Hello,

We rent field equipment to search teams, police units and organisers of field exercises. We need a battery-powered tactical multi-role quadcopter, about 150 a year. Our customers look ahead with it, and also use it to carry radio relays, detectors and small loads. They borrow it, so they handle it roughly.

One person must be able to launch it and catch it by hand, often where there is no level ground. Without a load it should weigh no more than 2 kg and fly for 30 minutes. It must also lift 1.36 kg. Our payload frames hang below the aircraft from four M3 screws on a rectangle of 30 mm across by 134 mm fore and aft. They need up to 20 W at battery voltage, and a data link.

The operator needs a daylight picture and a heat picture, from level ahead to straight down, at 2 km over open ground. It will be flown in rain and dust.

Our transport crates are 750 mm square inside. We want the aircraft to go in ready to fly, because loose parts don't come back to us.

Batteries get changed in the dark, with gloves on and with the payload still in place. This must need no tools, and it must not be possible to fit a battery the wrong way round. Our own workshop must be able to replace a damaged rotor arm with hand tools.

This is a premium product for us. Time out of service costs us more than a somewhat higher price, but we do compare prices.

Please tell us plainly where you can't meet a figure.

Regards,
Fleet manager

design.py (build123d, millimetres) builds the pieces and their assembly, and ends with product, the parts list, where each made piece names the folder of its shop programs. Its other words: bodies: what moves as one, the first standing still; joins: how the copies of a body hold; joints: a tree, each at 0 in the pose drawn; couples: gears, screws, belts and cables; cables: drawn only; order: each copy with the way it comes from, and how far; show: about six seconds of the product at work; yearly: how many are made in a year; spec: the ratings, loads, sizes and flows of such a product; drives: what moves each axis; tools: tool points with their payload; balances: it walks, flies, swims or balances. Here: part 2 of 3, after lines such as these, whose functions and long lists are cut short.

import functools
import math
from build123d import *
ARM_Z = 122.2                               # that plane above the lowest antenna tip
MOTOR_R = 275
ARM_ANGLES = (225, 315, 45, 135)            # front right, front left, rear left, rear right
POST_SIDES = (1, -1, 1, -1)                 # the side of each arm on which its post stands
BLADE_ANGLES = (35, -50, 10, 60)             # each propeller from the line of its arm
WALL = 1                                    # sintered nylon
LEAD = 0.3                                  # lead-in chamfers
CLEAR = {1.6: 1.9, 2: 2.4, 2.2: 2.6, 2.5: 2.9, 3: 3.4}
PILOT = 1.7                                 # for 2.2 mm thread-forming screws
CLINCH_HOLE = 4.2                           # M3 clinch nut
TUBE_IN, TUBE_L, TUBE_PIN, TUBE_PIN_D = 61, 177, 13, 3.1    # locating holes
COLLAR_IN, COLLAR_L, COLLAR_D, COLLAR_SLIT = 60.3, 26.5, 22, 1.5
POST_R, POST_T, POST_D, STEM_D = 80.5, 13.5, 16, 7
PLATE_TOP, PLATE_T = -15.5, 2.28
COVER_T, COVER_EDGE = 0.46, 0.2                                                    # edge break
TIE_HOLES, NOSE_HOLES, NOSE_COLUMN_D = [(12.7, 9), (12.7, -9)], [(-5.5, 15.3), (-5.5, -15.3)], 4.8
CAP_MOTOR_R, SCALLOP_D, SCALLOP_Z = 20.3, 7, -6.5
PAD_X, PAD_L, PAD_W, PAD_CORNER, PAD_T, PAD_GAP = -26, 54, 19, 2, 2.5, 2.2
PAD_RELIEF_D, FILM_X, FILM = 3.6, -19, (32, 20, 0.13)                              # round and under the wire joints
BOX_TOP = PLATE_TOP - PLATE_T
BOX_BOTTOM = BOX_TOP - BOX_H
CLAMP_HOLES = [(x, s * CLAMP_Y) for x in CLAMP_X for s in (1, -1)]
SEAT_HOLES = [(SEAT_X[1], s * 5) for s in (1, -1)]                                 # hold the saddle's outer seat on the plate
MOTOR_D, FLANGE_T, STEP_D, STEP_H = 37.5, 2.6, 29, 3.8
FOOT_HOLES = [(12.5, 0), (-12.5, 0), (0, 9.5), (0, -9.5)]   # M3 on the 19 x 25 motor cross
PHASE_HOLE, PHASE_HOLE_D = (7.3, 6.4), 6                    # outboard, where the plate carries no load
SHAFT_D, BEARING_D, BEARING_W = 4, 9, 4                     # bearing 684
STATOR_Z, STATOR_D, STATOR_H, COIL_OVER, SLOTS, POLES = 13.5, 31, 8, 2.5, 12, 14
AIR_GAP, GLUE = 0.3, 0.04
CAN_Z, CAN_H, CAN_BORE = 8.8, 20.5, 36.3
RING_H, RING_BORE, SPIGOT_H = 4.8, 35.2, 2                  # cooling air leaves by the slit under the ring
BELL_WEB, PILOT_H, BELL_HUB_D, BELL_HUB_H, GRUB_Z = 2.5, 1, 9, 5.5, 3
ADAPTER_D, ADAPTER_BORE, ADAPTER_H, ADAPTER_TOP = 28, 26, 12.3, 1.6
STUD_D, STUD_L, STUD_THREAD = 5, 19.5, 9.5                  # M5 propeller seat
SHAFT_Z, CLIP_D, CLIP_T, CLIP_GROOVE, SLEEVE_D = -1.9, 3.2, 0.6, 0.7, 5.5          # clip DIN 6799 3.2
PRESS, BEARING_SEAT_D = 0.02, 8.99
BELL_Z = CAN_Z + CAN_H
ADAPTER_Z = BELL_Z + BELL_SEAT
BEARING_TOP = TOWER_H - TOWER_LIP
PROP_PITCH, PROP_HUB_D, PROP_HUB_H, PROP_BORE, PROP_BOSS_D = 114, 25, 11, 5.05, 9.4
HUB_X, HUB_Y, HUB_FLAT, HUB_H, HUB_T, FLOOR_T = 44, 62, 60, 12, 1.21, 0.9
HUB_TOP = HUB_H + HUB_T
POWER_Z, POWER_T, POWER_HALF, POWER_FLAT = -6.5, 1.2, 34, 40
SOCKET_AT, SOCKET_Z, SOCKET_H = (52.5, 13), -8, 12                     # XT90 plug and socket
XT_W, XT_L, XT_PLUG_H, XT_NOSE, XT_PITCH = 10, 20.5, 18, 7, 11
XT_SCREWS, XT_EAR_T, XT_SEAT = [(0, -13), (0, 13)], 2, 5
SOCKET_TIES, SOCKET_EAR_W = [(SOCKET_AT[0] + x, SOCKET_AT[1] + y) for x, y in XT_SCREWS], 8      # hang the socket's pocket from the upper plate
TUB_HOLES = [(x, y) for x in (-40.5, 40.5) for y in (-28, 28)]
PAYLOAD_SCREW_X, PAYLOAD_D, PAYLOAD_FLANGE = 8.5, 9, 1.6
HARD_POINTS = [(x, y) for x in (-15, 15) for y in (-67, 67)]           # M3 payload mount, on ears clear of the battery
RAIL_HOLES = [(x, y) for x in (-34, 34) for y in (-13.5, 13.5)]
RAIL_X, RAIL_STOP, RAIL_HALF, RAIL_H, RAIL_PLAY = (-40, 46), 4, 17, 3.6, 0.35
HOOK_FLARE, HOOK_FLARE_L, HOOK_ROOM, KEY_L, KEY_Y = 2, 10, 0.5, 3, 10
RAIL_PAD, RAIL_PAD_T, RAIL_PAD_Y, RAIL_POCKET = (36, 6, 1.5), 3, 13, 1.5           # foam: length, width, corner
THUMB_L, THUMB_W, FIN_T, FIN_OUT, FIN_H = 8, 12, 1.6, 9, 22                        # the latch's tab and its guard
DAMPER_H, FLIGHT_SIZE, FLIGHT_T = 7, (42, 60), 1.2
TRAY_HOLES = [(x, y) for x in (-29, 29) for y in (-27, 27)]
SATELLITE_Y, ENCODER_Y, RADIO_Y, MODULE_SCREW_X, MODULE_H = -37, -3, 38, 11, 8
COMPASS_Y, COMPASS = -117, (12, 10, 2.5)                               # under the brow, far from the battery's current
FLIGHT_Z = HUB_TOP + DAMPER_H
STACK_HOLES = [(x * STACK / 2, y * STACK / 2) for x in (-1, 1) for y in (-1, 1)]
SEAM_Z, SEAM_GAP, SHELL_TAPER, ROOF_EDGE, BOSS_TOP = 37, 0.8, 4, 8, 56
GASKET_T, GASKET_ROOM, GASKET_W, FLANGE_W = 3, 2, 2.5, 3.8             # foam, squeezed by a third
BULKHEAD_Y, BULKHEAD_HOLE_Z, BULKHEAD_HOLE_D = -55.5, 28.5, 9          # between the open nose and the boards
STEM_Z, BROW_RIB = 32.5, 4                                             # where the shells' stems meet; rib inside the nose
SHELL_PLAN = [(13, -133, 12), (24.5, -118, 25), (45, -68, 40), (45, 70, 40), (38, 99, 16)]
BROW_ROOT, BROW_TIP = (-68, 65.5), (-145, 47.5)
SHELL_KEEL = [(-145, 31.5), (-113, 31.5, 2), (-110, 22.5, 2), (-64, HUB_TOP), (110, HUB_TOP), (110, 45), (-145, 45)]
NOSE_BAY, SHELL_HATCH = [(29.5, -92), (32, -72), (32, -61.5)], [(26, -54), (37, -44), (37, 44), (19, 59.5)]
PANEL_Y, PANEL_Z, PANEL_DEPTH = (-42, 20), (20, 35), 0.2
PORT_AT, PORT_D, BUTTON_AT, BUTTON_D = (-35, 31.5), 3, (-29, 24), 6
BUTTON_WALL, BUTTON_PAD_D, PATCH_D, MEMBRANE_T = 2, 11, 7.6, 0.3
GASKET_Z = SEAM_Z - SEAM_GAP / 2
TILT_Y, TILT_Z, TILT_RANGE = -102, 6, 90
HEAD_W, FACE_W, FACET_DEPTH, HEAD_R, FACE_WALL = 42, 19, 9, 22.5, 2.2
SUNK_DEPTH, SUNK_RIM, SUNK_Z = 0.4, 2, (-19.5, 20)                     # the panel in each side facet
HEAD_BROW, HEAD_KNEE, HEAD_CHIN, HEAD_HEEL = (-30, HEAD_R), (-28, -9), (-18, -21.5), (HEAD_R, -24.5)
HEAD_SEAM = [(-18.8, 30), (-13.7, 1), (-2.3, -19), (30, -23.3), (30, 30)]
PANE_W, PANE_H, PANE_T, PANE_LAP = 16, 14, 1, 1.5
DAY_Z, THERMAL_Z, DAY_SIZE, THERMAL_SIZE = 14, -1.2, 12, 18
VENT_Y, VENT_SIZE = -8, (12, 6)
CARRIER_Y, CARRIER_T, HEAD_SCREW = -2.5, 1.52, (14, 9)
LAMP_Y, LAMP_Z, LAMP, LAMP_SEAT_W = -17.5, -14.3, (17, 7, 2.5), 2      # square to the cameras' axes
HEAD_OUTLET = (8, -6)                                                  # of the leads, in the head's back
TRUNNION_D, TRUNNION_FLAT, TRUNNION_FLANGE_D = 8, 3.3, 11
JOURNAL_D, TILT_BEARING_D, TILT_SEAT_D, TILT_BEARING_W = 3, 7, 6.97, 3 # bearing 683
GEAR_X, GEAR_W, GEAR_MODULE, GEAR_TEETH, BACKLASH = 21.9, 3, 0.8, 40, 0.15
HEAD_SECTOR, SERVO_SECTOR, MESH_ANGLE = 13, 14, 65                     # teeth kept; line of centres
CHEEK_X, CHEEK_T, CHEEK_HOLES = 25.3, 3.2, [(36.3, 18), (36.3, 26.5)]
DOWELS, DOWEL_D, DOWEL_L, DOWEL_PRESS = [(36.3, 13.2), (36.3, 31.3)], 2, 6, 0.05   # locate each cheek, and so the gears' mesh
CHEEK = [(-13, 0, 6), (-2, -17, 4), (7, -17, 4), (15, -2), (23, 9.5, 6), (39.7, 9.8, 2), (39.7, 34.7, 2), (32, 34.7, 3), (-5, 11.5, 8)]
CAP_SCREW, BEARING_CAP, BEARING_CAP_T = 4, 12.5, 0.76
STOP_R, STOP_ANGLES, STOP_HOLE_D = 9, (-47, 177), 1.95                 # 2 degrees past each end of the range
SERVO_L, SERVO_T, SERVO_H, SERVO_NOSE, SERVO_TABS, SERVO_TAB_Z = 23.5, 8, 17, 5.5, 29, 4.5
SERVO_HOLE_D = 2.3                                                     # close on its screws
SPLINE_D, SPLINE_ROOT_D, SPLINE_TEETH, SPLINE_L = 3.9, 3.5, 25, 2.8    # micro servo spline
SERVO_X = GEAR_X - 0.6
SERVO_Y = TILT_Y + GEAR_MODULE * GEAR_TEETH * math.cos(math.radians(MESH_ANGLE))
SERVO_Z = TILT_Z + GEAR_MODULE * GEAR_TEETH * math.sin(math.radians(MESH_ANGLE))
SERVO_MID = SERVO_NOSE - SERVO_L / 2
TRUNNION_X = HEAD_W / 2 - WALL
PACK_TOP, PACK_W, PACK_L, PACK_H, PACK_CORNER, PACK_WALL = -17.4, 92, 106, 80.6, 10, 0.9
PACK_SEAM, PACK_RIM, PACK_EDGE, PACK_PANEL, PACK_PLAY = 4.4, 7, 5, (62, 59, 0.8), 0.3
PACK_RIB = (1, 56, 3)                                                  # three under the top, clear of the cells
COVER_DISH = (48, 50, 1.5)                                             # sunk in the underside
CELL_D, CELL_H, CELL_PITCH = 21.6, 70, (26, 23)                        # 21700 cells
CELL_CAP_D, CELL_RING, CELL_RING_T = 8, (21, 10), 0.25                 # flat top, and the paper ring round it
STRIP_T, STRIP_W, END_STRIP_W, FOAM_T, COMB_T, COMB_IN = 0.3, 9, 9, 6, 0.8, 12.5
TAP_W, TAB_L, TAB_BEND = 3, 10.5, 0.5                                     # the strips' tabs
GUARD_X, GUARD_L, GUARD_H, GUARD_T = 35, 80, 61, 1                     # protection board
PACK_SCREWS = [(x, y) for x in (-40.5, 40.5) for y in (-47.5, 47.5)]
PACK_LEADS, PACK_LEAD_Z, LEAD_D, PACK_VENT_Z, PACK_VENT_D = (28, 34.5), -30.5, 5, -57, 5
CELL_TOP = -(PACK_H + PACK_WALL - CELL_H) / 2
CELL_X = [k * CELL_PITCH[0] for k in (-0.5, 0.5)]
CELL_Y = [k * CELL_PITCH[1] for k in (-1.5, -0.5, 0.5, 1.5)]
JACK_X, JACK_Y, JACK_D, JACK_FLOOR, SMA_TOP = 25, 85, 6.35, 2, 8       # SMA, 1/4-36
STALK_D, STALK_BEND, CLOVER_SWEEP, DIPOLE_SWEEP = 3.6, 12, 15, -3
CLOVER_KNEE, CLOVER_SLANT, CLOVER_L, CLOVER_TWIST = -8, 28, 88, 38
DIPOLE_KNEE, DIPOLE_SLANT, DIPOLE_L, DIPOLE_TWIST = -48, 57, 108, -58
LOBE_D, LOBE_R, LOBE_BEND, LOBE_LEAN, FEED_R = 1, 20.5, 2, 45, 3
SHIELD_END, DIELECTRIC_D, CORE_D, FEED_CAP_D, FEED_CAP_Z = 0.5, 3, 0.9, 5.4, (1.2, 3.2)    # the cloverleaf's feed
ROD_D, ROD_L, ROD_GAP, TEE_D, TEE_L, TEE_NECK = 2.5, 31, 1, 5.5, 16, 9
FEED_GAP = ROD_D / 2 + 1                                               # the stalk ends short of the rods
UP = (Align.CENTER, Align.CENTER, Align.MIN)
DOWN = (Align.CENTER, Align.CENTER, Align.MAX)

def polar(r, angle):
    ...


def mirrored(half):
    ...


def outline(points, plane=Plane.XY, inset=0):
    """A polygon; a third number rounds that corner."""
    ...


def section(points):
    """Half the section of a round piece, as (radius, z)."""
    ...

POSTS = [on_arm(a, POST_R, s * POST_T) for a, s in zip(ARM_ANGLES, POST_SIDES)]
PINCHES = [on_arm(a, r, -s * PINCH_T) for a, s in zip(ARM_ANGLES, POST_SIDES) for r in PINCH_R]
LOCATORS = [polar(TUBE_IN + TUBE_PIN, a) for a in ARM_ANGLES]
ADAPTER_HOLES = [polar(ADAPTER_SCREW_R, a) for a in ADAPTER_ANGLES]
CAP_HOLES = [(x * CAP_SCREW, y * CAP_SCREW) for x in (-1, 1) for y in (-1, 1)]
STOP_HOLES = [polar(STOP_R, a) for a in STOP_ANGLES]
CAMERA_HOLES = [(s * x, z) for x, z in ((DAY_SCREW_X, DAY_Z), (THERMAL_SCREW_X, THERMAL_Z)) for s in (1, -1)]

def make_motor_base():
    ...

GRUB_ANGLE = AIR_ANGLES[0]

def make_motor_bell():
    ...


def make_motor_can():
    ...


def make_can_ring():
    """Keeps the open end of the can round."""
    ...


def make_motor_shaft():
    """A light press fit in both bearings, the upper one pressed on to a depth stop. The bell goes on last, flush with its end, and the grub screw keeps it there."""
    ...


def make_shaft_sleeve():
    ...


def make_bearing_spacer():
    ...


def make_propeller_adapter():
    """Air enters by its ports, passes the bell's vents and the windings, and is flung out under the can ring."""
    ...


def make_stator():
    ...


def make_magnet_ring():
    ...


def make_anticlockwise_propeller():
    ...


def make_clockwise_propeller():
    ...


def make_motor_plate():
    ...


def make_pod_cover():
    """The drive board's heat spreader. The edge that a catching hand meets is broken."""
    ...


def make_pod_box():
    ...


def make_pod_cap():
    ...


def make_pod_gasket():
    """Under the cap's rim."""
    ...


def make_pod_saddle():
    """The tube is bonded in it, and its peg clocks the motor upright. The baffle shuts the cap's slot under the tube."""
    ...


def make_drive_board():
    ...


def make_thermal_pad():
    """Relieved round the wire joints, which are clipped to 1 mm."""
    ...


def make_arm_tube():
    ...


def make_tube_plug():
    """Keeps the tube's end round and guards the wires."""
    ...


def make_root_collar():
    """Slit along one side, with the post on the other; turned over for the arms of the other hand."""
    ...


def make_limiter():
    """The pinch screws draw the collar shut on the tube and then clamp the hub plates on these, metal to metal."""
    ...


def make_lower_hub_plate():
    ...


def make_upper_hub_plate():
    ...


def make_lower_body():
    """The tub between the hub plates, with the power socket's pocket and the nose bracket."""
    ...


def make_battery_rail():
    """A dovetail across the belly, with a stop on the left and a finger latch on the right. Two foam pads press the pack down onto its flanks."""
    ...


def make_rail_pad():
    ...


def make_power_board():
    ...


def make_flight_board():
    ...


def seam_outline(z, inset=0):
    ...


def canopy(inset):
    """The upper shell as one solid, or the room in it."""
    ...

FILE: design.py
def make_upper_shell():
    rim, seat = SEAM_Z + SEAM_GAP / 2, GASKET_Z + GASKET_ROOM
    with BuildPart() as room:
        add(canopy(WALL))
        split(bisect_by=Plane.XY.offset(seat + WALL))
        extrude(seam_outline(seat, FLANGE_W), WALL)
        with Locations((0, BULKHEAD_Y, seat)):
            Box(4 * HUB_X, WALL, 40, align=UP, mode=Mode.SUBTRACT)
            Box(4 * HUB_X, GASKET_W, WALL, align=UP, mode=Mode.SUBTRACT)
        extrude(seam_outline(rim, WALL), seat - rim)    # the gasket's rebate behind a drip lip
    with BuildPart() as shell:
        add(canopy(0))
        add(room.part, mode=Mode.SUBTRACT)
        with Locations(*[(x, y, seat) for x, y in POSTS]):
            Box(WALL, POST_D - 1, 11, align=UP)
        with Locations(*[(x, y, STEM_Z) for x, y in POSTS]):
            Cylinder(STEM_D / 2, BOSS_TOP - STEM_Z - 0.5, align=UP)
            Cylinder(2, 19, align=UP, mode=Mode.SUBTRACT)
    return shell.part


def belly(inset):
    """The lower shell as one solid, or the room in it."""
    with BuildPart() as low:
        extrude(outline(mirrored(SHELL_PLAN), Plane.XY.offset(SEAM_Z - SEAM_GAP / 2), inset), -30, taper=SHELL_TAPER)
        with Locations(*[(x, y, SEAM_Z - SEAM_GAP / 2) for x, y in POSTS]):
            Cylinder(POST_D / 2 - inset, 30, align=DOWN)
    return low.part


def flank(z):
    """Half the lower shell's width at that height."""
    return SHELL_PLAN[2][0] - (SEAM_Z - SEAM_GAP / 2 - z) * math.tan(math.radians(SHELL_TAPER))


def side_panel(y, z):
    """A place on the floor of the left side's sunk panel, its z pointing outward."""
    return Pos(flank(z), y, z) * Rot(0, 90 + SHELL_TAPER, 0) * Pos(0, 0, -PANEL_DEPTH)


def jack_rib():
    """From an antenna's boss to the wall."""
    with BuildPart() as rib:
        extrude(outline([(6, 0), (18, 0), (18, 12), (6, JACK_FLOOR + 1.5)], Plane.XZ), WALL / 2, both=True)
    return rib.part


def make_lower_shell():
    """The boards' bay is shut against rain from above and ahead; it breathes and drains downward, through the tub."""
    rim, bay = GASKET_Z, NOSE_BAY[0][1] + 1
    with BuildPart() as room:
        add(belly(WALL))
        extrude(outline([(-145, 0), (bay, 0), (bay, 19.9), (-64, HUB_TOP + WALL), (110, HUB_TOP + WALL), (110, rim - 1),
                         (bay, rim - 1), (bay, rim - BROW_RIB), (-145, rim - BROW_RIB)], Plane.YZ), 60, both=True, mode=Mode.INTERSECT)
        extrude(seam_outline(rim - BROW_RIB, FLANGE_W), BROW_RIB)
        with Locations((0, BULKHEAD_Y, rim)):
            Box(4 * HUB_X, WALL, 40, align=DOWN, mode=Mode.SUBTRACT)
            Box(4 * HUB_X, GASKET_W, WALL, align=DOWN, mode=Mode.SUBTRACT)
        with Locations(*[Pos(s * JACK_X, JACK_Y, HUB_TOP) * Rot(0, 0, a) for s in (1, -1) for a in (90, 90 - 90 * s)]):
            add(jack_rib(), mode=Mode.SUBTRACT)
        with BuildSketch(Plane(side_panel(*BUTTON_AT))):        # pad behind the button
            SlotCenterPoint((BUTTON_PAD_D, 0), (0, 0), BUTTON_PAD_D)
        extrude(amount=-BUTTON_WALL, mode=Mode.SUBTRACT)
    with BuildPart() as shell:
        add(belly(0))
        extrude(outline(SHELL_KEEL, Plane.YZ), 60, both=True, mode=Mode.INTERSECT)
        add(room.part, mode=Mode.SUBTRACT)
        for opening in (NOSE_BAY, SHELL_HATCH):
            extrude(outline(mirrored(opening)), 25, mode=Mode.SUBTRACT)
        with Locations(Pos(0, BULKHEAD_Y, BULKHEAD_HOLE_Z) * Rot(90, 0, 0)):
            Cylinder(BULKHEAD_HOLE_D / 2, 2 * WALL, mode=Mode.SUBTRACT)
        with Locations(*[(x, y, HUB_TOP + 0.8) for x, y in POSTS]):
            Cylinder(STEM_D / 2 - 0.4, STEM_Z - HUB_TOP - 0.8, align=UP)
        with Locations(*[(x, y, rim) for x, y in POSTS]):       # sockets for the upper shell's stems
            Cylinder(STEM_D / 2 + 1.3, rim - STEM_Z + WALL, align=DOWN)
            Cylinder(STEM_D / 2 + 0.25, rim - STEM_Z, align=DOWN, mode=Mode.SUBTRACT)
            Cylinder(CLEAR[3] / 2, SEAM_Z, align=DOWN, mode=Mode.SUBTRACT)
        with Locations(*[(s * JACK_X, JACK_Y, HUB_TOP) for s in (1, -1)]):
            Cylinder(6.5, JACK_FLOOR + 1.5, align=UP)
            Cylinder(JACK_D / 2 + 0.15, 2 * JACK_FLOOR, align=UP, mode=Mode.SUBTRACT)
        with BuildSketch(Plane.XY.offset(HUB_TOP + JACK_FLOOR)):
            with GridLocations(2 * JACK_X, 0, 2, 1):
                with Locations((0, JACK_Y)):
                    RegularPolygon(4.15, 6, major_radius=False)
        extrude(amount=2, mode=Mode.SUBTRACT)
        panel = side_panel(sum(PANEL_Y) / 2, sum(PANEL_Z) / 2)
        with BuildSketch(Plane(panel), Plane(Rot(0, 0, 180) * Pos(0, -sum(PANEL_Y)) * panel)):
            RectangleRounded(PANEL_Z[1] - PANEL_Z[0], PANEL_Y[1] - PANEL_Y[0], 2)
        extrude(amount=1, mode=Mode.SUBTRACT)
        with Locations(side_panel(*BUTTON_AT)):
            Cylinder(BUTTON_D / 2 + 0.2, 6, mode=Mode.SUBTRACT)
        with Locations(side_panel(*PORT_AT)):
            Cylinder(PORT_D / 2, 4, mode=Mode.SUBTRACT)     # the barometer's static port
    return shell.part


def make_shell_gasket():
    with BuildPart() as gasket:
        with BuildSketch():
            add(seam_outline(0, FLANGE_W - GASKET_W))
            add(seam_outline(0, FLANGE_W), mode=Mode.SUBTRACT)
            with Locations((0, BULKHEAD_Y)):
                Rectangle(2 * (SHELL_PLAN[2][0] - GASKET_W), GASKET_W)
        extrude(amount=GASKET_T)
    return gasket.part


# ======== Camera head
def facet(a, b):
    """The plane of the front facet between two corners, with its origin midway and z outward."""
    a, b = Vector(0, *a), Vector(0, *b)
    return Plane((a + b) / 2, x_dir=(1, 0, 0), z_dir=Vector(1, 0, 0).cross(a - b))


UPPER_FACET, LOWER_FACET, UNDERSIDE = facet(HEAD_BROW, HEAD_KNEE), facet(HEAD_KNEE, HEAD_CHIN), facet(HEAD_CHIN, HEAD_HEEL)
FACET_MID = (HEAD_BROW[1] + HEAD_KNEE[1]) / 2
PANES = [UPPER_FACET.location * Pos(0, DAY_Z - FACET_MID), UPPER_FACET.location * Pos(0, THERMAL_Z - FACET_MID), LOWER_FACET.location]
HEAD_VENT = UNDERSIDE.location * Pos(0, (HEAD_CHIN[0] + HEAD_HEEL[0]) / 2 - VENT_Y)


def side_facet(front, side):
    edge, run = front.origin + Vector(side * FACE_W / 2, 0, 0), Vector(side * (HEAD_W - FACE_W) / 2, FACET_DEPTH, 0)
    return Plane(edge, z_dir=run.cross(front.y_dir) * side)


def sunk_panel(side):
    """The skin that is taken off a side's two facets, within their rim."""
    with BuildPart() as panel:
        with Locations((side * (HEAD_W + FACE_W) / 4, -HEAD_R, SUNK_Z[0])):
            Box((HEAD_W - FACE_W) / 2 - 2 * SUNK_RIM, 2 * HEAD_R, SUNK_Z[1] - SUNK_Z[0], align=UP)
        with BuildPart(mode=Mode.SUBTRACT):
            Box(2 * HEAD_W, 2 * HEAD_W, 2 * HEAD_W)
            for front in (UPPER_FACET, LOWER_FACET):
                split(bisect_by=side_facet(front, side).offset(-SUNK_DEPTH), keep=Keep.BOTTOM)
    return panel.part


@functools.cache
def head(inset):
    """The faceted head as one solid, or the room in it."""
    with BuildPart() as part:
        extrude(outline([HEAD_BROW, HEAD_KNEE, HEAD_CHIN, HEAD_HEEL, (HEAD_R, HEAD_R, HEAD_R - 0.5)], Plane.YZ, inset), HEAD_W / 2 - inset, both=True)
        for front in (UPPER_FACET, LOWER_FACET):
            for side in (1, -1):
                split(bisect_by=side_facet(front, side).offset(-inset * (1 + SUNK_DEPTH / WALL)), keep=Keep.BOTTOM)
            if inset:
                split(bisect_by=front.offset(-FACE_WALL), keep=Keep.BOTTOM)
        if not inset:
            fillet([e for e in part.edges() if e.center().Y < HEAD_CHIN[0] + FACET_DEPTH and abs(e.center().X) > 1 and abs((e % 0).X) < 0.1 and e.center().Z < HEAD_R - 1], 1.5)
    return part.part


def make_camera_bezel():
    with BuildPart() as bezel:
        add(head(0))
        add(head(WALL), mode=Mode.SUBTRACT)
        extrude(outline(HEAD_SEAM, Plane.YZ), HEAD_W, both=True, mode=Mode.SUBTRACT)
        with BuildPart() as posts:
            with Locations(*[Pos(s * HEAD_SCREW[0], CARRIER_Y, HEAD_SCREW[1]) * Rot(90, 0, 0) for s in (1, -1)]):
                Cylinder(2.5, 30, align=UP)
                Cylinder(PILOT / 2, 9, align=UP, mode=Mode.SUBTRACT)
            with Locations(*[(s * (LAMP[0] - LAMP_SEAT_W) / 2, LAMP_Y, LAMP_Z + 0.5) for s in (1, -1)]):       # the lamp's seats
                Box(LAMP_SEAT_W, 8, LAMP[1] - 1, align=(Align.CENTER, Align.MAX, Align.CENTER))
            add(head(WALL / 2), mode=Mode.INTERSECT)
        add([sunk_panel(side) for side in (1, -1)], mode=Mode.SUBTRACT)
        with Locations(*PANES):
            Box(PANE_W + 0.4, PANE_H + 0.4, 2 * PANE_T, mode=Mode.SUBTRACT)
            Box(PANE_W - 2 * PANE_LAP, PANE_H - 2 * PANE_LAP, 2 * FACE_WALL + 0.4, mode=Mode.SUBTRACT)
        with Locations(HEAD_VENT):
            Box(VENT_SIZE[0] - 4, VENT_SIZE[1] - 4, 4, mode=Mode.SUBTRACT)
    return bezel.part


def trunnion_section(play=0):
    with BuildSketch() as keyed:
        Circle(TRUNNION_D / 2 + play)
        with Locations((-TRUNNION_FLAT - play, 0)):
            Rectangle(4, TRUNNION_D + 2, align=(Align.MAX, Align.CENTER), mode=Mode.SUBTRACT)
    return keyed.sketch


HEAD_GEAR_ANGLE = MESH_ANGLE - TILT_RANGE / 2
TRUNNIONS = [Plane((s * TRUNNION_X, 0, 0), x_dir=(0, *polar(1, HEAD_GEAR_ANGLE)), z_dir=(s, 0, 0)).location for s in (1, -1)]


HEAD_GROMMET = Pos(HEAD_OUTLET[0], HEAD_R - WALL / 2, HEAD_OUTLET[1]) * Rot(90, 0, 0)


def make_camera_back():
    screws = [Pos(s * HEAD_SCREW[0], CARRIER_Y + CARRIER_T, HEAD_SCREW[1]) * Rot(-90, 0, 0) for s in (1, -1)]
    with BuildPart() as back:
        add(head(0))
        add(head(WALL), mode=Mode.SUBTRACT)
        extrude(outline(HEAD_SEAM, Plane.YZ), HEAD_W, both=True, mode=Mode.INTERSECT)
        with BuildPart():       # screw wells
            with Locations(*screws):
                Cylinder(3.3, 30, align=UP)
            add(head(WALL / 2), mode=Mode.INTERSECT)
        with Locations(*screws):
            Cylinder(CLEAR[2.2] / 2, 3, align=UP, mode=Mode.SUBTRACT)
            with Locations((0, 0, 1.5)):
                Cylinder(2.4, 30, align=UP, mode=Mode.SUBTRACT)
        with Locations(*TRUNNIONS):
            Cylinder(TRUNNION_FLANGE_D / 2 + 0.5, GEAR_X - TRUNNION_X, align=UP)
        for place in TRUNNIONS:
            extrude(place * trunnion_section(0.2), 3, mode=Mode.SUBTRACT)
        with Locations(HEAD_GROMMET):
            Cylinder(BULKHEAD_HOLE_D / 2, 2 * WALL, mode=Mode.SUBTRACT)
    return back.part


def make_camera_carrier():
    with BuildPart() as carrier:
        with BuildSketch():
            add(outline(mirrored([(9, -10, 2), (10, 4, 2), (17.5, 5, 2), (17.5, 13, 2), (9, 14, 2), (7, 19, 2)])))
            for holes, d in ((CAMERA_HOLES, CLEAR[2]), ([(s * HEAD_SCREW[0], HEAD_SCREW[1]) for s in (1, -1)], CLEAR[2.2])):
                with Locations(*holes):
                    Circle(d / 2, mode=Mode.SUBTRACT)
            with Locations((0, 6.5)):
                SlotOverall(12, 7, mode=Mode.SUBTRACT)
        extrude(amount=CARRIER_T)
    return carrier.part


TRUNNION_L, JOURNAL_Z = GEAR_X + GEAR_W - TRUNNION_X, CHEEK_X - TRUNNION_X
TRUNNION_SECTION = [(0, -1), (TRUNNION_FLANGE_D / 2, -1), (TRUNNION_FLANGE_D / 2, 0), (TRUNNION_D / 2, 0), (TRUNNION_D / 2, TRUNNION_L - LEAD),
                    (TRUNNION_D / 2 - LEAD, TRUNNION_L), (2.1, TRUNNION_L), (2.1, JOURNAL_Z), (JOURNAL_D / 2, JOURNAL_Z), (JOURNAL_D / 2, JOURNAL_Z + TILT_BEARING_W - LEAD),
                    (JOURNAL_D / 2 - LEAD, JOURNAL_Z + TILT_BEARING_W), (0, JOURNAL_Z + TILT_BEARING_W)]


def make_trunnion():
    """With a flat for the head and the gear."""
    with BuildPart() as trunnion:
        revolve(section(TRUNNION_SECTION), Axis.Z)
        with Locations((-TRUNNION_FLAT, 0, 0)):
            Box(4, TRUNNION_D, TRUNNION_L, align=(Align.MAX, Align.CENTER, Align.MIN), mode=Mode.SUBTRACT)
    return trunnion.part


PITCH_R = GEAR_MODULE * GEAR_TEETH / 2
TIP_R, ROOT_R = PITCH_R + GEAR_MODULE, PITCH_R - 1.25 * GEAR_MODULE


def sector_blank(teeth, hub_r):
    half = teeth * 180 / GEAR_TEETH
    with BuildSketch() as blank:
        with BuildLine():
            ThreePointArc(polar(TIP_R, -half), (TIP_R, 0), polar(TIP_R, half))
            Polyline(polar(TIP_R, half), (0, 0), polar(TIP_R, -half))
        make_face()
        Circle(hub_r)
        fillet([v for v in blank.vertices() if abs(math.hypot(v.X, v.Y) - hub_r) < 0.01 and abs(v.Y) > 1], 1.3)
    return blank.sketch


def tooth_gap():
    """Between two involute teeth of 20 degrees, centred on x."""
    involute, base = lambda a: math.tan(a) - a, PITCH_R * math.cos(math.radians(20))
    half = lambda r: (math.pi * GEAR_MODULE / 2 + BACKLASH) / (2 * PITCH_R) - involute(math.radians(20)) + involute(math.acos(min(base / r, 1)))
    flank = [polar(r, math.degrees(half(r))) for r in (ROOT_R + k * (TIP_R + 0.2 - ROOT_R) / 4 for k in range(5))]
    other = [(x, -y) for x, y in flank]
    with BuildSketch() as gap:
        with BuildLine():
            Spline(*flank)
            Line(flank[-1], other[-1])
            Spline(*other)
            Line(other[0], flank[0])
        make_face()
    return gap.sketch


def sector(teeth, hub_r):
    with BuildSketch() as gear:
        add(sector_blank(teeth, hub_r))
        with PolarLocations(0, teeth + 1, -teeth * 180 / GEAR_TEETH, (teeth + 1) * 360 / GEAR_TEETH):
            add(tooth_gap(), mode=Mode.SUBTRACT)
    return gear.sketch


HEAD_HUB_R, SERVO_HUB_R, HEAD_GEAR_FIT = 6.3, 4.2, -0.03
SPLINE = [polar((SPLINE_ROOT_D if k % 2 else SPLINE_D) / 2, k * 180 / SPLINE_TEETH) for k in range(2 * SPLINE_TEETH)]


def make_head_gear():
    with BuildPart() as gear:
        extrude(sector(HEAD_SECTOR, HEAD_HUB_R), GEAR_W)
        extrude(trunnion_section(HEAD_GEAR_FIT), GEAR_W, mode=Mode.SUBTRACT)
    return gear.part


def make_servo_gear():
    with BuildPart() as gear:
        extrude(sector(SERVO_SECTOR, SERVO_HUB_R), GEAR_W)
        extrude(outline(SPLINE), GEAR_W, mode=Mode.SUBTRACT)
    return gear.part


def make_cheek():
    with BuildPart() as cheek:
        with BuildSketch():
            add(outline(CHEEK))
            for holes, d in (([(0, 0)], TILT_SEAT_D), (CAP_HOLES, 1.6), (STOP_HOLES, STOP_HOLE_D), (CHEEK_HOLES, CLEAR[2]), (DOWELS, DOWEL_D - DOWEL_PRESS)):
                with Locations(*holes):
                    Circle(d / 2, mode=Mode.SUBTRACT)
        extrude(amount=CHEEK_T)
    return cheek.part


def make_bearing_cap():
    with BuildPart() as cap:
        with BuildSketch():
            RectangleRounded(BEARING_CAP, BEARING_CAP, 2.2)
            Circle(2.5, mode=Mode.SUBTRACT)
            with Locations(*CAP_HOLES):
                Circle(CLEAR[1.6] / 2, mode=Mode.SUBTRACT)
        extrude(amount=BEARING_CAP_T)
    return cap.part


# ======== Battery
def pack_outline(z, inset=0):
    with BuildSketch(Plane.XY.offset(z)) as pack:
        RectangleRounded(PACK_W - 2 * inset, PACK_L - 2 * inset, PACK_CORNER - inset)
    return pack.sketch


def pack_body(inset):
    with BuildPart() as pack:
        extrude(pack_outline(-inset, inset), inset + PACK_RIM - PACK_H)
        fillet(pack.faces().sort_by(Axis.Z)[-1].edges(), 1.2 if inset else 2)
        with BuildSketch(Plane.XZ):
            with Locations((0, PACK_RIM + 3 + PACK_PANEL[1] / 2 - PACK_H)):
                RectangleRounded(PACK_PANEL[0] - 2 * inset, PACK_PANEL[1] - 2 * inset, 5)
        extrude(amount=PACK_L / 2 + PACK_PANEL[2] - inset, both=True)
    return pack.part


PACK_OUTLET = Plane.YZ.offset(PACK_W / 2).location * Pos(sum(PACK_LEADS) / 2, PACK_LEAD_Z)
PACK_VENT = Pos(0, PACK_WALL - PACK_L / 2 - PACK_PANEL[2], PACK_VENT_Z) * Rot(-90, 0, 0)


def outlet(margin):
    """Round both leads of the pack."""
    with BuildSketch() as slot:
        SlotCenterToCenter(PACK_LEADS[1] - PACK_LEADS[0], LEAD_D + 2 * margin)
    return slot.sketch


def hook_section(x, side, flare=0):
    """It hangs on the rail's flank."""
    rise, edge, land = -HUB_TOP - PACK_TOP, RAIL_HALF + GLUE + flare, RAIL_H - 0.8 + RAIL_PLAY
    hook = [(land, 0), (land, rise - land), (1.1, rise - 1.1), (1.1, rise - HOOK_ROOM), (RAIL_H + 1.3, rise - HOOK_ROOM), (RAIL_H + 2.3, 0)]
    return outline([(side * (edge + y), z) for y, z in hook], Plane.YZ.offset(x))


def make_battery_case():
    """Its skirt laps over the cover's lip, so that rain drips off; a bead of sealant shuts the lap."""
    nose, tail, side_x, band = RAIL_X[1] - RAIL_STOP - 0.1, RAIL_X[0] - 0.6, -PACK_W / 2, -PACK_PLAY - PACK_WALL
    fin = [(side_x + 0.5, 0), (side_x - FIN_OUT, 0), (side_x - FIN_OUT, -4), (side_x + 0.5, -FIN_H)]
    with BuildPart() as skirt:
        extrude(pack_outline(PACK_SEAM - PACK_H, band), PACK_RIM - PACK_SEAM + 1.8)
        chamfer(skirt.faces().sort_by(Axis.Z)[-1].edges(), 1)
        extrude(pack_outline(PACK_SEAM - PACK_H, -PACK_PLAY), PACK_RIM - PACK_SEAM, mode=Mode.SUBTRACT)
    with BuildPart() as case:
        add(pack_body(0))
        add(skirt.part)
        with Locations((side_x, 0, 0)):
            Box(2.5, THUMB_W + 2 + 2 * FIN_T, 2.5, align=(Align.MIN, Align.CENTER, Align.MAX))      # square edge for the latch
        add(pack_body(PACK_WALL), mode=Mode.SUBTRACT)
        for s in (1, -1):       # dovetail hooks, flared where they start and blind where they end, so that the pack goes on one way only
            extrude(hook_section(tail - KEY_L, s), nose - HOOK_FLARE_L - tail + KEY_L, dir=(1, 0, 0))
            loft([hook_section(nose - HOOK_FLARE_L, s), hook_section(nose, s, HOOK_FLARE)], ruled=True)
            with Locations((tail, s * (KEY_Y + RAIL_HALF + RAIL_H) / 2, 0)):
                Box(KEY_L, RAIL_HALF + RAIL_H - KEY_Y, -HUB_TOP - PACK_TOP - HOOK_ROOM, align=(Align.MAX, Align.CENTER, Align.MIN))
            # fins that lead a passing thumb clear of the latch's tab
            extrude(outline(fin, Plane.XZ.offset(s * (THUMB_W + 2 + FIN_T) / 2)), FIN_T / 2, both=True)
        with Locations((0, 0, -PACK_WALL)):
            with GridLocations(CELL_PITCH[0], 0, 3, 1):
                Box(*PACK_RIB, align=DOWN)
        with Locations(*[(x, y, PACK_RIM - PACK_H) for x, y in PACK_SCREWS]):
            Cylinder(3, 9.5, align=UP)
            Cylinder(PILOT / 2, 9.5, align=UP, mode=Mode.SUBTRACT)
        extrude(PACK_OUTLET * outlet(1), 2, both=True, mode=Mode.SUBTRACT)
        with Locations(PACK_VENT):
            Cylinder(PACK_VENT_D / 2, 4, mode=Mode.SUBTRACT)
    return case.part


def cover_dish(wall):
    with BuildPart() as dish:
        with BuildSketch(Plane.XY.offset(wall - PACK_WALL)):
            RectangleRounded(COVER_DISH[0] + 2 * wall, COVER_DISH[1] + 2 * wall, 6 + wall)
        extrude(amount=COVER_DISH[2], taper=45)
    return dish.part


def make_battery_cover():
    with BuildPart() as cover:
        extrude(pack_outline(-PACK_WALL, -PACK_PLAY - PACK_WALL), PACK_SEAM - 0.2 + PACK_WALL)
        fillet(cover.faces().sort_by(Axis.Z)[0].edges(), PACK_EDGE)
        extrude(pack_outline(PACK_SEAM - 1), PACK_RIM - PACK_SEAM + 1)      # the lip
        with BuildPart(mode=Mode.SUBTRACT) as room:
            extrude(pack_outline(0, PACK_WALL), PACK_RIM)
            fillet(room.faces().sort_by(Axis.Z)[0].edges(), PACK_EDGE / 2)
            with Locations(*PACK_SCREWS):
                Cylinder(3.4, PACK_RIM, align=UP, mode=Mode.SUBTRACT)
            add(cover_dish(PACK_WALL), mode=Mode.SUBTRACT)
        add(cover_dish(0), mode=Mode.SUBTRACT)
        with Locations(*[(x, y, PACK_RIM) for x, y in PACK_SCREWS]):
            Cylinder(CLEAR[2.2] / 2, 2 * WALL, align=DOWN, mode=Mode.SUBTRACT)
            with Locations((0, 0, -WALL)):
                Cylinder(2.4, 2 * PACK_RIM, align=DOWN, mode=Mode.SUBTRACT)
    return cover.part


def make_cell_comb():
    """Spaces the cells for cooling and carries the protection board."""
    x, y = PACK_W / 2 - PACK_WALL - 0.3, PACK_L / 2 - PACK_WALL - 0.3
    half = [(14, -y, 2), (18, -y + 5.5, 2), (33, -y + 5.5, 2), (40, -GUARD_L / 2 - 2, 2), (40, -16, 2), (x, -10, 2)]
    with BuildPart() as comb:
        with BuildSketch():
            add(outline(mirrored(half + [(p[0], -p[1], p[2]) for p in reversed(half)])))
            with GridLocations(*CELL_PITCH, len(CELL_X), len(CELL_Y)):
                Circle(CELL_D / 2 + 0.1, mode=Mode.SUBTRACT)
            with GridLocations(*CELL_PITCH, len(CELL_X) - 1, len(CELL_Y) - 1):
                Circle(4.5, mode=Mode.SUBTRACT)
            with GridLocations(2 * GUARD_X + GUARD_T, 0, 2, 1):
                Rectangle(GUARD_T + 0.2, GUARD_L + 0.4, mode=Mode.SUBTRACT)
        extrude(amount=COMB_T)
    return comb.part


TAB_X = GUARD_X + GUARD_T - TAB_BEND


def strip_outline(rows, width, tab_w, tab_end):
    with BuildSketch() as shape:
        with GridLocations(0, CELL_PITCH[1], 1, rows):
            RectangleRounded(CELL_PITCH[0] + STRIP_W, width, 1)
        with GridLocations(CELL_PITCH[0], 0, len(CELL_X), 1):
            Rectangle(STRIP_W, max((rows - 1) * CELL_PITCH[1], 1))
        with Locations((CELL_X[-1], 0)):
            Rectangle(tab_end - CELL_X[-1], tab_w, align=(Align.MIN, Align.CENTER))
    return shape.sketch


def strip(rows, width, tab_w):
    """Copper strip over one or two rows of cells."""
    inner, outer = TAB_X + TAB_BEND, TAB_X + TAB_BEND + STRIP_T
    tab = [(CELL_X[-1], 0), (inner, 0, TAB_BEND), (inner, -TAB_L), (outer, -TAB_L), (outer, STRIP_T, TAB_BEND + STRIP_T), (CELL_X[-1], STRIP_T)]
    with BuildPart() as part:
        extrude(strip_outline(rows, width, tab_w, TAB_X), STRIP_T)
        extrude(outline(tab, Plane.XZ), tab_w / 2, both=True)
    return part.part


SERIES_STRIP, END_STRIP = (2, STRIP_W, TAP_W), (1, END_STRIP_W, END_STRIP_W)


def make_series_strip():
    return strip(*SERIES_STRIP)


def make_end_strip():
    return strip(*END_STRIP)


CUSHION = (CELL_PITCH[0] + 10, 10, 2)       # length, width, corner


def make_cell_cushion():
    """On the outer rows only, where the case is stiff enough to squeeze it."""
    with BuildPart() as cushion:
        with BuildSketch():
            RectangleRounded(*CUSHION)
        extrude(amount=FOAM_T)
    return cushion.part


# ======== Antennas
def stalk_end(knee, slant, length):
    """The tip of a stalk, from the mouth of its plug; z runs along the stalk."""
    return Pos(0, 0, knee - SMA_TOP) * Rot(0, 180 - slant, 0) * Pos(0, 0, length)


def stalk(knee, slant, length, stripped):
    """It springs aside when the aircraft is set down on its battery."""
    with BuildPart() as part:
        with BuildLine() as path:
            FilletPolyline((0, 0, -8), (0, 0, knee - SMA_TOP), stalk_end(knee, slant, length).position, radius=STALK_BEND)
        with BuildSketch(Plane.XY.offset(-8)):
            Circle(STALK_D / 2)
        sweep(path=path.line)
        with BuildSketch():
            RegularPolygon(4, 6, major_radius=False)
        extrude(amount=-8)
        Cylinder(2.6, 11, align=DOWN)
        Cylinder(JACK_D / 2, 5, align=DOWN, mode=Mode.SUBTRACT)
        if stripped:
            with Locations(stalk_end(knee, slant, length)):
                Cylinder(DIELECTRIC_D / 2, 3, align=DOWN, mode=Mode.SUBTRACT)
    return part.part


def make_feed_dielectric():
    with BuildPart() as dielectric:
        revolve(section([(0, SHIELD_END - 3), (DIELECTRIC_D / 2, SHIELD_END - 3), (DIELECTRIC_D / 2, FEED_CAP_Z[0]), (CORE_D / 2, FEED_CAP_Z[0]),
                         (CORE_D / 2, SHIELD_END - 2), (0, SHIELD_END - 2)]), Axis.Z)
    return dielectric.part


FEED_CONE = FEED_R * math.sqrt(2)
FEED_CAP_SECTION = [(CORE_D / 2 + 0.05, FEED_CAP_Z[0]), (FEED_CAP_D / 2, FEED_CAP_Z[0]), (FEED_CAP_D / 2, FEED_CONE - FEED_CAP_D / 2),
                    (FEED_CONE - FEED_CAP_Z[1], FEED_CAP_Z[1]), (CORE_D / 2 + 0.05, FEED_CAP_Z[1])]


def make_feed_cap():
    """Soldered on the core, it takes each lobe's leaning leg."""
    with BuildPart() as cap:
        revolve(section(FEED_CAP_SECTION), Axis.Z)
    return cap.part


def lobe_path():
    """Where the two legs at right angles end, and the angle at which the arc between them starts."""
    inner = LOBE_R - LOBE_BEND
    return math.sqrt(inner ** 2 - LOBE_BEND ** 2), math.degrees(math.asin(LOBE_BEND / inner))

def make_antenna_lobe():
    start, (foot, meet) = STALK_D / 2, lobe_path()
    with BuildPart() as lobe:
        with BuildLine() as path:
            Line((start, 0), (foot, 0))
            RadiusArc((foot, 0), polar(LOBE_R, meet), -LOBE_BEND)
            RadiusArc(polar(LOBE_R, meet), polar(LOBE_R, 90 - meet), -LOBE_R)
            RadiusArc(polar(LOBE_R, 90 - meet), (0, foot), -LOBE_BEND)
            Line((0, foot), (0, FEED_R))
        with BuildSketch(Plane.YZ.offset(start)):
            Circle(LOBE_D / 2)
        sweep(path=path.line)
    return lobe.part


def make_dipole_tee():
    """Core and shield are soldered to the rods through the hole in its tip, which is then filled with resin."""
    with BuildPart() as tee:
        Cylinder(TEE_D / 2, TEE_L, rotation=(0, 90, 0))
        with Locations((0, 0, 2)):
            Cylinder(TEE_D / 2 + 0.7, TEE_NECK + 2, align=DOWN)
        with Locations(Pos(ROD_GAP, 0) * Rot(0, 90, 0), Pos(-ROD_GAP, 0) * Rot(0, -90, 0)):
            Cylinder(ROD_D / 2 + 0.15, TEE_L, align=UP, mode=Mode.SUBTRACT)
        with Locations((0, 0, -FEED_GAP)):
            Cylinder(STALK_D / 2 + 0.15, TEE_NECK, align=DOWN, mode=Mode.SUBTRACT)
            Cylinder(STALK_D / 2 - 0.2, TEE_NECK, align=UP, mode=Mode.SUBTRACT)
    return tee.part


def make_dipole_rod():
    with BuildPart() as rod:
        Cylinder(ROD_D / 2, ROD_L, align=UP)
    return rod.part


# ======== Bought parts, to their catalogue sizes
@functools.cache
def screw(d, length, head_d, head_h, kind):
    r, h = d / 2, head_d / 2
    shank = [(0, -length), (0.2, -length), (r, 0.8 * d - length)] if kind == "tapping" else [(0, -length), (0.76 * r, -length), (r, 0.12 * d - length)]
    top = {"cap": [(r, 0), (h, 0), (h, head_h), (0, head_h)], "sunk": [(r, r - h), (h, 0), (0, 0)], "grub": [(r, 0), (0, 0)]}.get(kind, [(r, 0), (h, 0), (h, head_h, 0.8 * head_h), (0, head_h)])
    with BuildPart() as part:
        revolve(section(shank + top), Axis.Z)
        with BuildSketch(Plane.XY.offset(head_h)):
            RegularPolygon(0.3 * d, 6, major_radius=False)
        extrude(amount=-0.4 * d, mode=Mode.SUBTRACT)
    return part.part


@functools.cache
def bush(d, bore, low, high):
    with BuildPart() as part:
        with Locations((0, 0, low)):
            Cylinder(d / 2, high - low, align=UP)
        if bore:
            Hole(bore / 2)
    return part.part


def outer_ring(d, bore, width):
    recess = (d + bore) / 4
    with BuildPart() as ring:
        revolve(section([(recess, 0), (d / 2, 0), (d / 2, width), (recess, width), (recess, width - 0.3), (bore / 2, width - 0.3), (bore / 2, 0.3), (recess, 0.3)]), Axis.Z)
    return ring.part


def make_clinch_nut():
    with BuildPart() as nut:
        revolve(section([(1.5, -0.9), (CLINCH_HOLE / 2, -0.9), (CLINCH_HOLE / 2, 0), (3.15, 0), (3.15, 1.5), (1.5, 1.5)]), Axis.Z)
    return nut.part


def make_lead_grommet():
    """Lines the phase leads' hole in the motor's base and plate."""
    r, top = PHASE_HOLE_D / 2, PLATE_T + STEP_H
    with BuildPart() as grommet:
        revolve(section([(r - 0.6, -0.8), (r + 0.5, -0.8), (r + 0.5, 0), (r + PRESS, 0), (r + PRESS, top), (r - 0.6, top)]), Axis.Z)
    return grommet.part


def make_split_grommet():
    """Split, so that it comes off the leads and their plugs pass the hole."""
    r, half = BULKHEAD_HOLE_D / 2, WALL / 2
    with BuildPart() as grommet:
        revolve(section([(2.5, -half - 1), (r + 0.8, -half - 1), (r + 0.8, -half), (r + PRESS, -half), (r + PRESS, half), (r + 0.8, half), (r + 0.8, half + 1), (2.5, half + 1)]), Axis.Z)
    return grommet.part


def make_battery_grommet():
    """Grips both leads, so that a pull doesn't reach their solder joints."""
    with BuildPart() as grommet:
        extrude(outlet(1 + PRESS), -PACK_WALL)
        extrude(outlet(1.8), 1)
        extrude(Pos(0, 0, -PACK_WALL) * outlet(1.8), -1)
        with GridLocations(PACK_LEADS[1] - PACK_LEADS[0], 0, 2, 1):
            Hole(LEAD_D / 2)
    return grommet.part


def make_lock_nut():
    with BuildPart() as nut:
        add(hex_part(5, 2, 0, 0, None))
        with Locations((0, 0, 2)):
            Cone(2.35, 2, 0.75, align=UP)
        Hole(1.25)
    return nut.part


def make_circlip():
    with BuildPart() as clip:
        with BuildSketch():
            Circle(3.5)
            Circle(CLIP_D / 2, mode=Mode.SUBTRACT)
            Rectangle(4, 2.7, align=(Align.MIN, Align.CENTER), mode=Mode.SUBTRACT)
        extrude(amount=CLIP_T)
    return clip.part


def make_dome_nut():
    with BuildPart() as nut:
        with BuildSketch():
            RegularPolygon(4, 6, major_radius=False)
        extrude(amount=4)
        revolve(section([(0, 4), (3.8, 4), (3.8, 10, 3.7), (0, 10)]), Axis.Z)
        Cylinder(STUD_D / 2, 8.3, align=UP, mode=Mode.SUBTRACT)
    return nut.part


def hex_part(flats, height, bore, depth, stud):
    """A nut, or a standoff with a tapped top and a stud below."""
    with BuildPart() as part:
        with BuildSketch():
            RegularPolygon(flats / 2, 6, major_radius=False)
        extrude(amount=height)
        if stud:
            Cylinder(stud[0] / 2, stud[1], align=DOWN)
        if bore:
            with Locations((0, 0, height)):
                Cylinder(bore / 2, depth, align=DOWN, mode=Mode.SUBTRACT)
    return part.part


def make_damper():
    with BuildPart() as damper:
        revolve(section([(0, -4), (1.5, -4), (1.5, 0), (3.2, 0), (3.2, 1.5), (2.6, DAMPER_H / 2), (3.2, DAMPER_H - 1.5), (3.2, DAMPER_H),
                         (1.5, DAMPER_H), (1.5, DAMPER_H - 5.5), (0, DAMPER_H - 5.5)]), Axis.Z)
    return damper.part


def block(x, y, z, corner=0.5):
    with BuildPart() as part:
        with BuildSketch():
            RectangleRounded(x, y, corner)
        extrude(amount=z)
    return part.part


def module(x, y, fins):
    """A cased board with a finned lid, tapped M2 from below."""
    with BuildPart() as part:
        add(block(x, y, MODULE_H, 1.5))
        with Locations((0, 0, MODULE_H)):
            with GridLocations(3.5, 0, fins, 1):
                Box(1, y - 6, 3.5, align=UP)
        with GridLocations(2 * MODULE_SCREW_X, 0, 2, 1):
            Cylinder(1, 4.5, align=UP, mode=Mode.SUBTRACT)
    return part.part


def make_satellite_unit():
    with BuildPart() as unit:
        add(block(26, 26, 4, 1.5))
        Box(20, 20, 8, align=UP)
    return unit.part


def camera(size, body, lens_d, length, screw_x):
    with BuildPart() as part:
        add(block(size, size, body, 1))
        Cylinder(lens_d / 2, length, align=UP)
        with Locations((0, 0, length)):
            Cylinder(lens_d / 2 - 1.2, 0.6, align=DOWN, mode=Mode.SUBTRACT)
        with GridLocations(2 * screw_x, 0, 2, 1):
            Cylinder(1, 4, align=UP, mode=Mode.SUBTRACT)
    return part.part


def make_servo_case():
    """Output along z from the top of the case."""
    with BuildPart() as case:
        with Locations((SERVO_MID, 0, 0)):
            Box(SERVO_L, SERVO_T, SERVO_H, align=DOWN)
            with Locations((0, 0, -SERVO_TAB_Z)):
                Box(SERVO_TABS + 4.6, SERVO_T - 2, 1, align=UP)
            with GridLocations(SERVO_TABS, 0, 2, 1):
                Cylinder(SERVO_HOLE_D / 2, SERVO_H, align=DOWN, mode=Mode.SUBTRACT)
        Cylinder(SPLINE_D / 2 + 0.03, 4, align=DOWN, mode=Mode.SUBTRACT)
    return case.part


def make_servo_output():
    """From the shoulder that the gear sits on."""
    with BuildPart() as output:
        revolve(section([(0, -4.6), (SPLINE_D / 2, -4.6), (SPLINE_D / 2, -0.5), (2.5, -0.5), (2.5, 0), (0, 0)]), Axis.Z)
        extrude(outline(SPLINE), SPLINE_L)
        with Locations((0, 0, SPLINE_L)):
            Cylinder(1, 5, align=DOWN, mode=Mode.SUBTRACT)
    return output.part


def make_power_socket():
    with BuildPart() as socket:
        add(block(XT_W, XT_L, SOCKET_H, 1.5))
        with BuildSketch(Plane.XY.offset(XT_SEAT)):
            RectangleRounded(XT_W, XT_L + 11, 3)
            with Locations(*XT_SCREWS):
                Circle(CLEAR[2.2] / 2, mode=Mode.SUBTRACT)
        extrude(amount=-XT_EAR_T)
        with Locations((0, 0, SOCKET_H - 2)):
            with GridLocations(0, XT_PITCH, 1, 2):
                Cylinder(2.6, 6, align=UP)
        extrude(xt_nose(), XT_NOSE, mode=Mode.SUBTRACT)
    return socket.part


def xt_nose(tight=0):
    x, y = XT_W / 2 - 0.8 + tight, XT_L / 2 - 0.8
    return outline(mirrored([(x, -y), (x, y - 2), (x - 2, y)]))


def make_power_plug():
    with BuildPart() as plug:
        with Locations((0, 0, -XT_PLUG_H)):
            add(block(XT_W + 0.4, XT_L + 0.4, XT_PLUG_H, 3.5))
        extrude(xt_nose(PRESS), XT_NOSE)
    return plug.part


def make_payload_socket():
    with BuildPart() as socket:
        with BuildSketch():
            SlotCenterToCenter(2 * PAYLOAD_SCREW_X, 6)
            Circle(PAYLOAD_D / 2 + 1.5)
            with GridLocations(2 * PAYLOAD_SCREW_X, 0, 2, 1):
                Circle(CLEAR[2.2] / 2, mode=Mode.SUBTRACT)
        extrude(amount=PAYLOAD_FLANGE)
        Cylinder(PAYLOAD_D / 2, 16)
        with Locations((0, 0, 3)):
            Cylinder(PAYLOAD_D / 2 - 1, 6, align=UP, mode=Mode.SUBTRACT)
    return socket.part


def make_arming_button():
    with BuildPart() as button:
        revolve(section([(0, -6), (BUTTON_D / 2, -6), (BUTTON_D / 2, 0), (4, 0), (4, 0.8), (2.5, 0.8), (2.5, 2.2, 1), (0, 2.2)]), Axis.Z)
    return button.part


def make_protection_board():
    with BuildPart() as board:
        Box(GUARD_T, GUARD_L, GUARD_H, align=(Align.MIN, Align.CENTER, Align.CENTER))
    return board.part


# ======== Places
CRAFT = Pos(0, 0, ARM_Z)
OVER = Rot(180, 0, 0)
ARMS = [CRAFT * Rot(0, 0, a) for a in ARM_ANGLES]
PODS = [arm * Pos(MOTOR_R, 0, 0) for arm in ARMS]
MOTORS = [pod * Pos(0, 0, PLATE_TOP) for pod in PODS]
ROTORS = [motor * Rot(0, 0, a) for motor, a in zip(MOTORS, BLADE_ANGLES)]
PROP_Z = ADAPTER_Z + ADAPTER_H
HEAD = CRAFT * Pos(0, TILT_Y, TILT_Z)
CARRIER = HEAD * Pos(0, CARRIER_Y + CARRIER_T, 0) * Rot(90, 0, 0)
CHEEKS = [HEAD * Plane.YZ.offset(x).location for x in (CHEEK_X, -CHEEK_X - CHEEK_T)]
CHEEK_FACES = [CHEEKS[0] * Pos(0, 0, CHEEK_T), CHEEKS[1] * OVER]
SERVO = CRAFT * Plane((-SERVO_X, SERVO_Y, SERVO_Z), x_dir=(0, 1, 0), z_dir=(-1, 0, 0)).location
SERVO_GEAR = SERVO * Pos(0, 0, GEAR_X - SERVO_X) * Rot(0, 0, -(MESH_ANGLE + 180 + TILT_RANGE / 2))
PACK = CRAFT * Pos(0, 0, PACK_TOP)
SOCKET = CRAFT * Pos(*SOCKET_AT, SOCKET_Z)
BUTTON = CRAFT * side_panel(*BUTTON_AT)
COMPASS_SEAT = CRAFT * Pos(0, *BROW_ROOT) * Rot(math.degrees(math.atan2(BROW_ROOT[1] - BROW_TIP[1], BROW_ROOT[0] - BROW_TIP[0])), 0, 0) * Pos(0, COMPASS_Y - BROW_ROOT[0], -WALL) * OVER
PAYLOAD = CRAFT * Pos(0, HUB_Y, 0) * Rot(-90, 0, 0)
JACKS = [CRAFT * Pos(s * JACK_X, JACK_Y, 0) for s in (1, -1)]
STALKS = [jack * Pos(0, 0, SMA_TOP) * Rot(0, 0, a) for jack, a in zip(JACKS, (-CLOVER_SWEEP, 180 + DIPOLE_SWEEP))]
CLOVER = STALKS[0] * stalk_end(CLOVER_KNEE, CLOVER_SLANT, CLOVER_L) * Rot(0, 0, CLOVER_TWIST)
DIPOLE = STALKS[1] * stalk_end(DIPOLE_KNEE, DIPOLE_SLANT, DIPOLE_L) * Rot(0, 0, DIPOLE_TWIST)


def at(frames, points, z, turn=Location()):
    """Each of the points at height z, in each of the frames."""
    return [frame * Pos(*p, z) * turn for frame in frames for p in points]


def copies(piece, places):
    return [place * piece for place in places]


if __name__ == "__main__":
    AXIS = [(0, 0)]
    m3x6, m2x4 = screw(3, 6, 5.7, 1.65, "button"), screw(2, 4, 4, 1.6, "pan")
    tapper, long_tapper = (screw(2.2, length, 4.2, 1.8, "tapping") for length in (6.5, 9.5))
    tube_ends = [Pos(TUBE_IN, 0) * Rot(0, 90, 0), Pos(TUBE_IN + TUBE_L, 0) * Rot(0, -90, 0)]
    motor_bearings = [motor * Pos(0, 0, z) for motor in MOTORS for z in (BEARING_TOP - BEARING_W, 0)]
    cheek_screws = [CHEEKS[0] * Pos(*p, CHEEK_T) for p in CHEEK_HOLES] + [CHEEKS[1] * Pos(*p) * OVER for p in CHEEK_HOLES]
    dowels = at(CHEEK_FACES[:1], DOWELS, -DOWEL_L) + at(CHEEKS[1:], DOWELS, 0)
    cells = [PACK * (Pos(x, y, CELL_TOP) * OVER if row % 2 else Pos(x, y, CELL_TOP - CELL_H)) for row, y in enumerate(CELL_Y) for x in CELL_X]
    with BuildPart() as cell:
        rim = CELL_H - CELL_RING_T
        revolve(section([(0, 0), (CELL_D / 2 - 0.4, 0), (CELL_D / 2, 0.5), (CELL_D / 2, rim - 0.2), (CELL_D / 2 - 0.2, rim), (CELL_CAP_D / 2, rim), (CELL_CAP_D / 2, CELL_H), (0, CELL_H)]), Axis.Z)
    cushions = (CELL_TOP + STRIP_T - PACK_WALL) / 2, (CELL_TOP - CELL_H - STRIP_T - PACK_H) / 2
    pane = block(PANE_W, PANE_H, PANE_T)
    assembly = Compound(children=[
        CRAFT * Pos(0, 0, -HUB_TOP) * make_lower_hub_plate(),  # Lower hub plate-1
        CRAFT * Pos(0, 0, HUB_H) * make_upper_hub_plate(),  # Upper hub plate-1
        CRAFT * make_lower_body(),  # Lower body-1
        *copies(tapper, at([CRAFT], TUB_HOLES, -HUB_TOP, OVER) + at([CRAFT], SOCKET_TIES, HUB_TOP)),  # Tub screw
        *copies(make_clinch_nut(), at([CRAFT], RAIL_HOLES + HARD_POINTS, -HUB_H) + at([CRAFT], STACK_HOLES + TRAY_HOLES, HUB_H, OVER)),  # Clinch nut
        *copies(make_root_collar(), [arm * Pos(COLLAR_IN, 0) * Rot(90 - 90 * s, 0, 0) for arm, s in zip(ARMS, POST_SIDES)]),  # Root collar
        *copies(make_limiter(), at([CRAFT], PINCHES, -HUB_H)),  # Limiter
        *copies(screw(2.5, 30, 4.7, 1.4, "button"), at([CRAFT], PINCHES, -HUB_TOP, OVER)),  # Pinch screw
        *copies(make_lock_nut(), at([CRAFT], PINCHES, HUB_TOP)),  # Pinch nut
        *copies(bush(4, 3, -3, 0), at([CRAFT], LOCATORS, HUB_H)),  # Collar insert
        *copies(screw(3, 8, 5.7, 1.65, "button"), at([CRAFT], LOCATORS, HUB_TOP)),  # Locating screw
        *copies(make_arm_tube(), at(ARMS, [(TUBE_IN, 0)], 0)),  # Arm tube
        *copies(make_tube_plug(), [arm * end for arm in ARMS for end in tube_ends]),  # Tube plug
        *copies(make_motor_plate(), at(PODS, AXIS, BOX_TOP)),  # Motor plate
        *copies(make_pod_saddle(), PODS),  # Pod saddle
        *copies(make_pod_gasket(), at(PODS, AXIS, PLATE_TOP)),  # Pod gasket
        *copies(make_pod_cap(), PODS),  # Pod cap
        *copies(screw(2.5, 16, 4.7, 1.4, "button"), at(PODS, CLAMP_HOLES, SCALLOP_Z)),  # Pod clamp screw
        *copies(long_tapper, at(PODS, SEAT_HOLES, BOX_TOP, OVER)),  # Pod seat screw
        *copies(make_pod_box(), at(PODS, AXIS, BOX_BOTTOM)),  # Pod box
        *copies(bush(3.5, 2.5, -4, 0), at(PODS, CLAMP_HOLES, BOX_TOP)),  # Pod insert
        *copies(make_drive_board(), at(PODS, AXIS, BOX_BOTTOM + PAD_GAP)),  # Motor drive board
        *copies(make_thermal_pad(), at(PODS, [(PAD_X, 0)], BOX_BOTTOM - (PAD_T - PAD_GAP) / 2)),  # Thermal pad
        *copies(make_pod_cover(), at(PODS, AXIS, BOX_BOTTOM - COVER_T)),  # Pod cover
        *copies(block(*FILM), at(PODS, [(FILM_X, 0)], BOX_BOTTOM)),  # Cover film
        *copies(tapper, at(PODS, CLAMP_HOLES + NOSE_HOLES, BOX_BOTTOM - COVER_T, OVER)),  # Pod cover screw
        *copies(screw(2, 16, 4, 1.6, "pan"), at(PODS, TIE_HOLES, BOX_BOTTOM - COVER_T, OVER)),  # Pod tie screw
        *copies(make_motor_base(), MOTORS),  # Motor base
        *copies(m3x6, at(MOTORS, FOOT_HOLES, -PLATE_T, OVER)),  # Motor screw
        *copies(make_lead_grommet(), at(MOTORS, [PHASE_HOLE], -PLATE_T)),  # Lead grommet
        *copies(outer_ring(BEARING_D, 5.7, BEARING_W), motor_bearings),  # Motor bearing outer ring
        *copies(bush(5.6, SHAFT_D, 0, BEARING_W), motor_bearings),  # Motor bearing inner ring
        *copies(make_bearing_spacer(), at(MOTORS, AXIS, BEARING_W)),  # Bearing spacer
        *copies(make_stator(), at(MOTORS, AXIS, STATOR_Z)),  # Motor stator
        *copies(make_magnet_ring(), at(ROTORS, AXIS, STATOR_Z)),  # Motor magnet rotor
        *copies(make_motor_can(), at(ROTORS, AXIS, CAN_Z)),  # Motor can
        *copies(make_can_ring(), at(ROTORS, AXIS, CAN_Z - RING_H)),  # Can ring
        *copies(make_motor_bell(), at(ROTORS, AXIS, BELL_Z)),  # Motor bell
        *copies(make_motor_shaft(), at(ROTORS, AXIS, SHAFT_Z)),  # Motor shaft
        *copies(make_shaft_sleeve(), at(ROTORS, AXIS, BEARING_TOP)),  # Shaft sleeve
        *copies(make_circlip(), at(ROTORS, AXIS, -CLIP_T)),  # Circlip
        *copies(screw(2.5, 3, 2.5, 0, "grub"), at(ROTORS, [polar(SHAFT_D / 2 + 3, GRUB_ANGLE)], ADAPTER_Z + GRUB_Z, Rot(0, 0, GRUB_ANGLE) * Rot(0, 90, 0))),  # Grub screw
        *copies(make_propeller_adapter(), at(ROTORS, AXIS, ADAPTER_Z)),  # Propeller adapter
        *copies(screw(2, 16, 3.8, 2, "cap"), at(ROTORS, ADAPTER_HOLES, PROP_Z)),  # Adapter screw
        *copies(make_anticlockwise_propeller(), at(ROTORS[0::2], AXIS, PROP_Z)),  # Anticlockwise propeller
        *copies(make_clockwise_propeller(), at(ROTORS[1::2], AXIS, PROP_Z)),  # Clockwise propeller
        *copies(bush(10, 5.3, 0, 1), at(ROTORS, AXIS, PROP_Z + PROP_HUB_H)),  # Propeller washer
        *copies(make_dome_nut(), at(ROTORS, AXIS, PROP_Z + PROP_HUB_H + 1)),  # Propeller nut
        CRAFT * Pos(0, 0, POWER_Z) * make_power_board(),  # Power board-1
        *copies(tapper, at([CRAFT], STACK_HOLES, POWER_Z + POWER_T)),  # Power board screw
        SOCKET * make_power_socket(),  # Power socket-1
        *copies(long_tapper, at([SOCKET], XT_SCREWS, XT_SEAT - XT_EAR_T, OVER)),  # Power socket screw
        SOCKET * make_power_plug(),  # Power plug-1
        PAYLOAD * make_payload_socket(),  # Payload socket-1
        *copies(long_tapper, at([PAYLOAD], [(PAYLOAD_SCREW_X, 0), (-PAYLOAD_SCREW_X, 0)], PAYLOAD_FLANGE)),  # Payload socket screw
        CRAFT * Pos(0, 0, -HUB_TOP) * make_battery_rail(),  # Battery rail-1
        *copies(make_rail_pad(), at([CRAFT], [(0, RAIL_PAD_Y), (0, -RAIL_PAD_Y)], RAIL_POCKET - HUB_TOP - RAIL_H - RAIL_PAD_T)),  # Rail pad
        *copies(screw(3, 8, 6.7, 0, "sunk"), at([CRAFT], RAIL_HOLES, -HUB_TOP - RAIL_H + 0.05, OVER)),  # Rail screw
        *copies(make_damper(), at([CRAFT], STACK_HOLES, HUB_TOP)),  # Damper
        CRAFT * Pos(0, 0, FLIGHT_Z) * make_flight_board(),  # Flight board-1
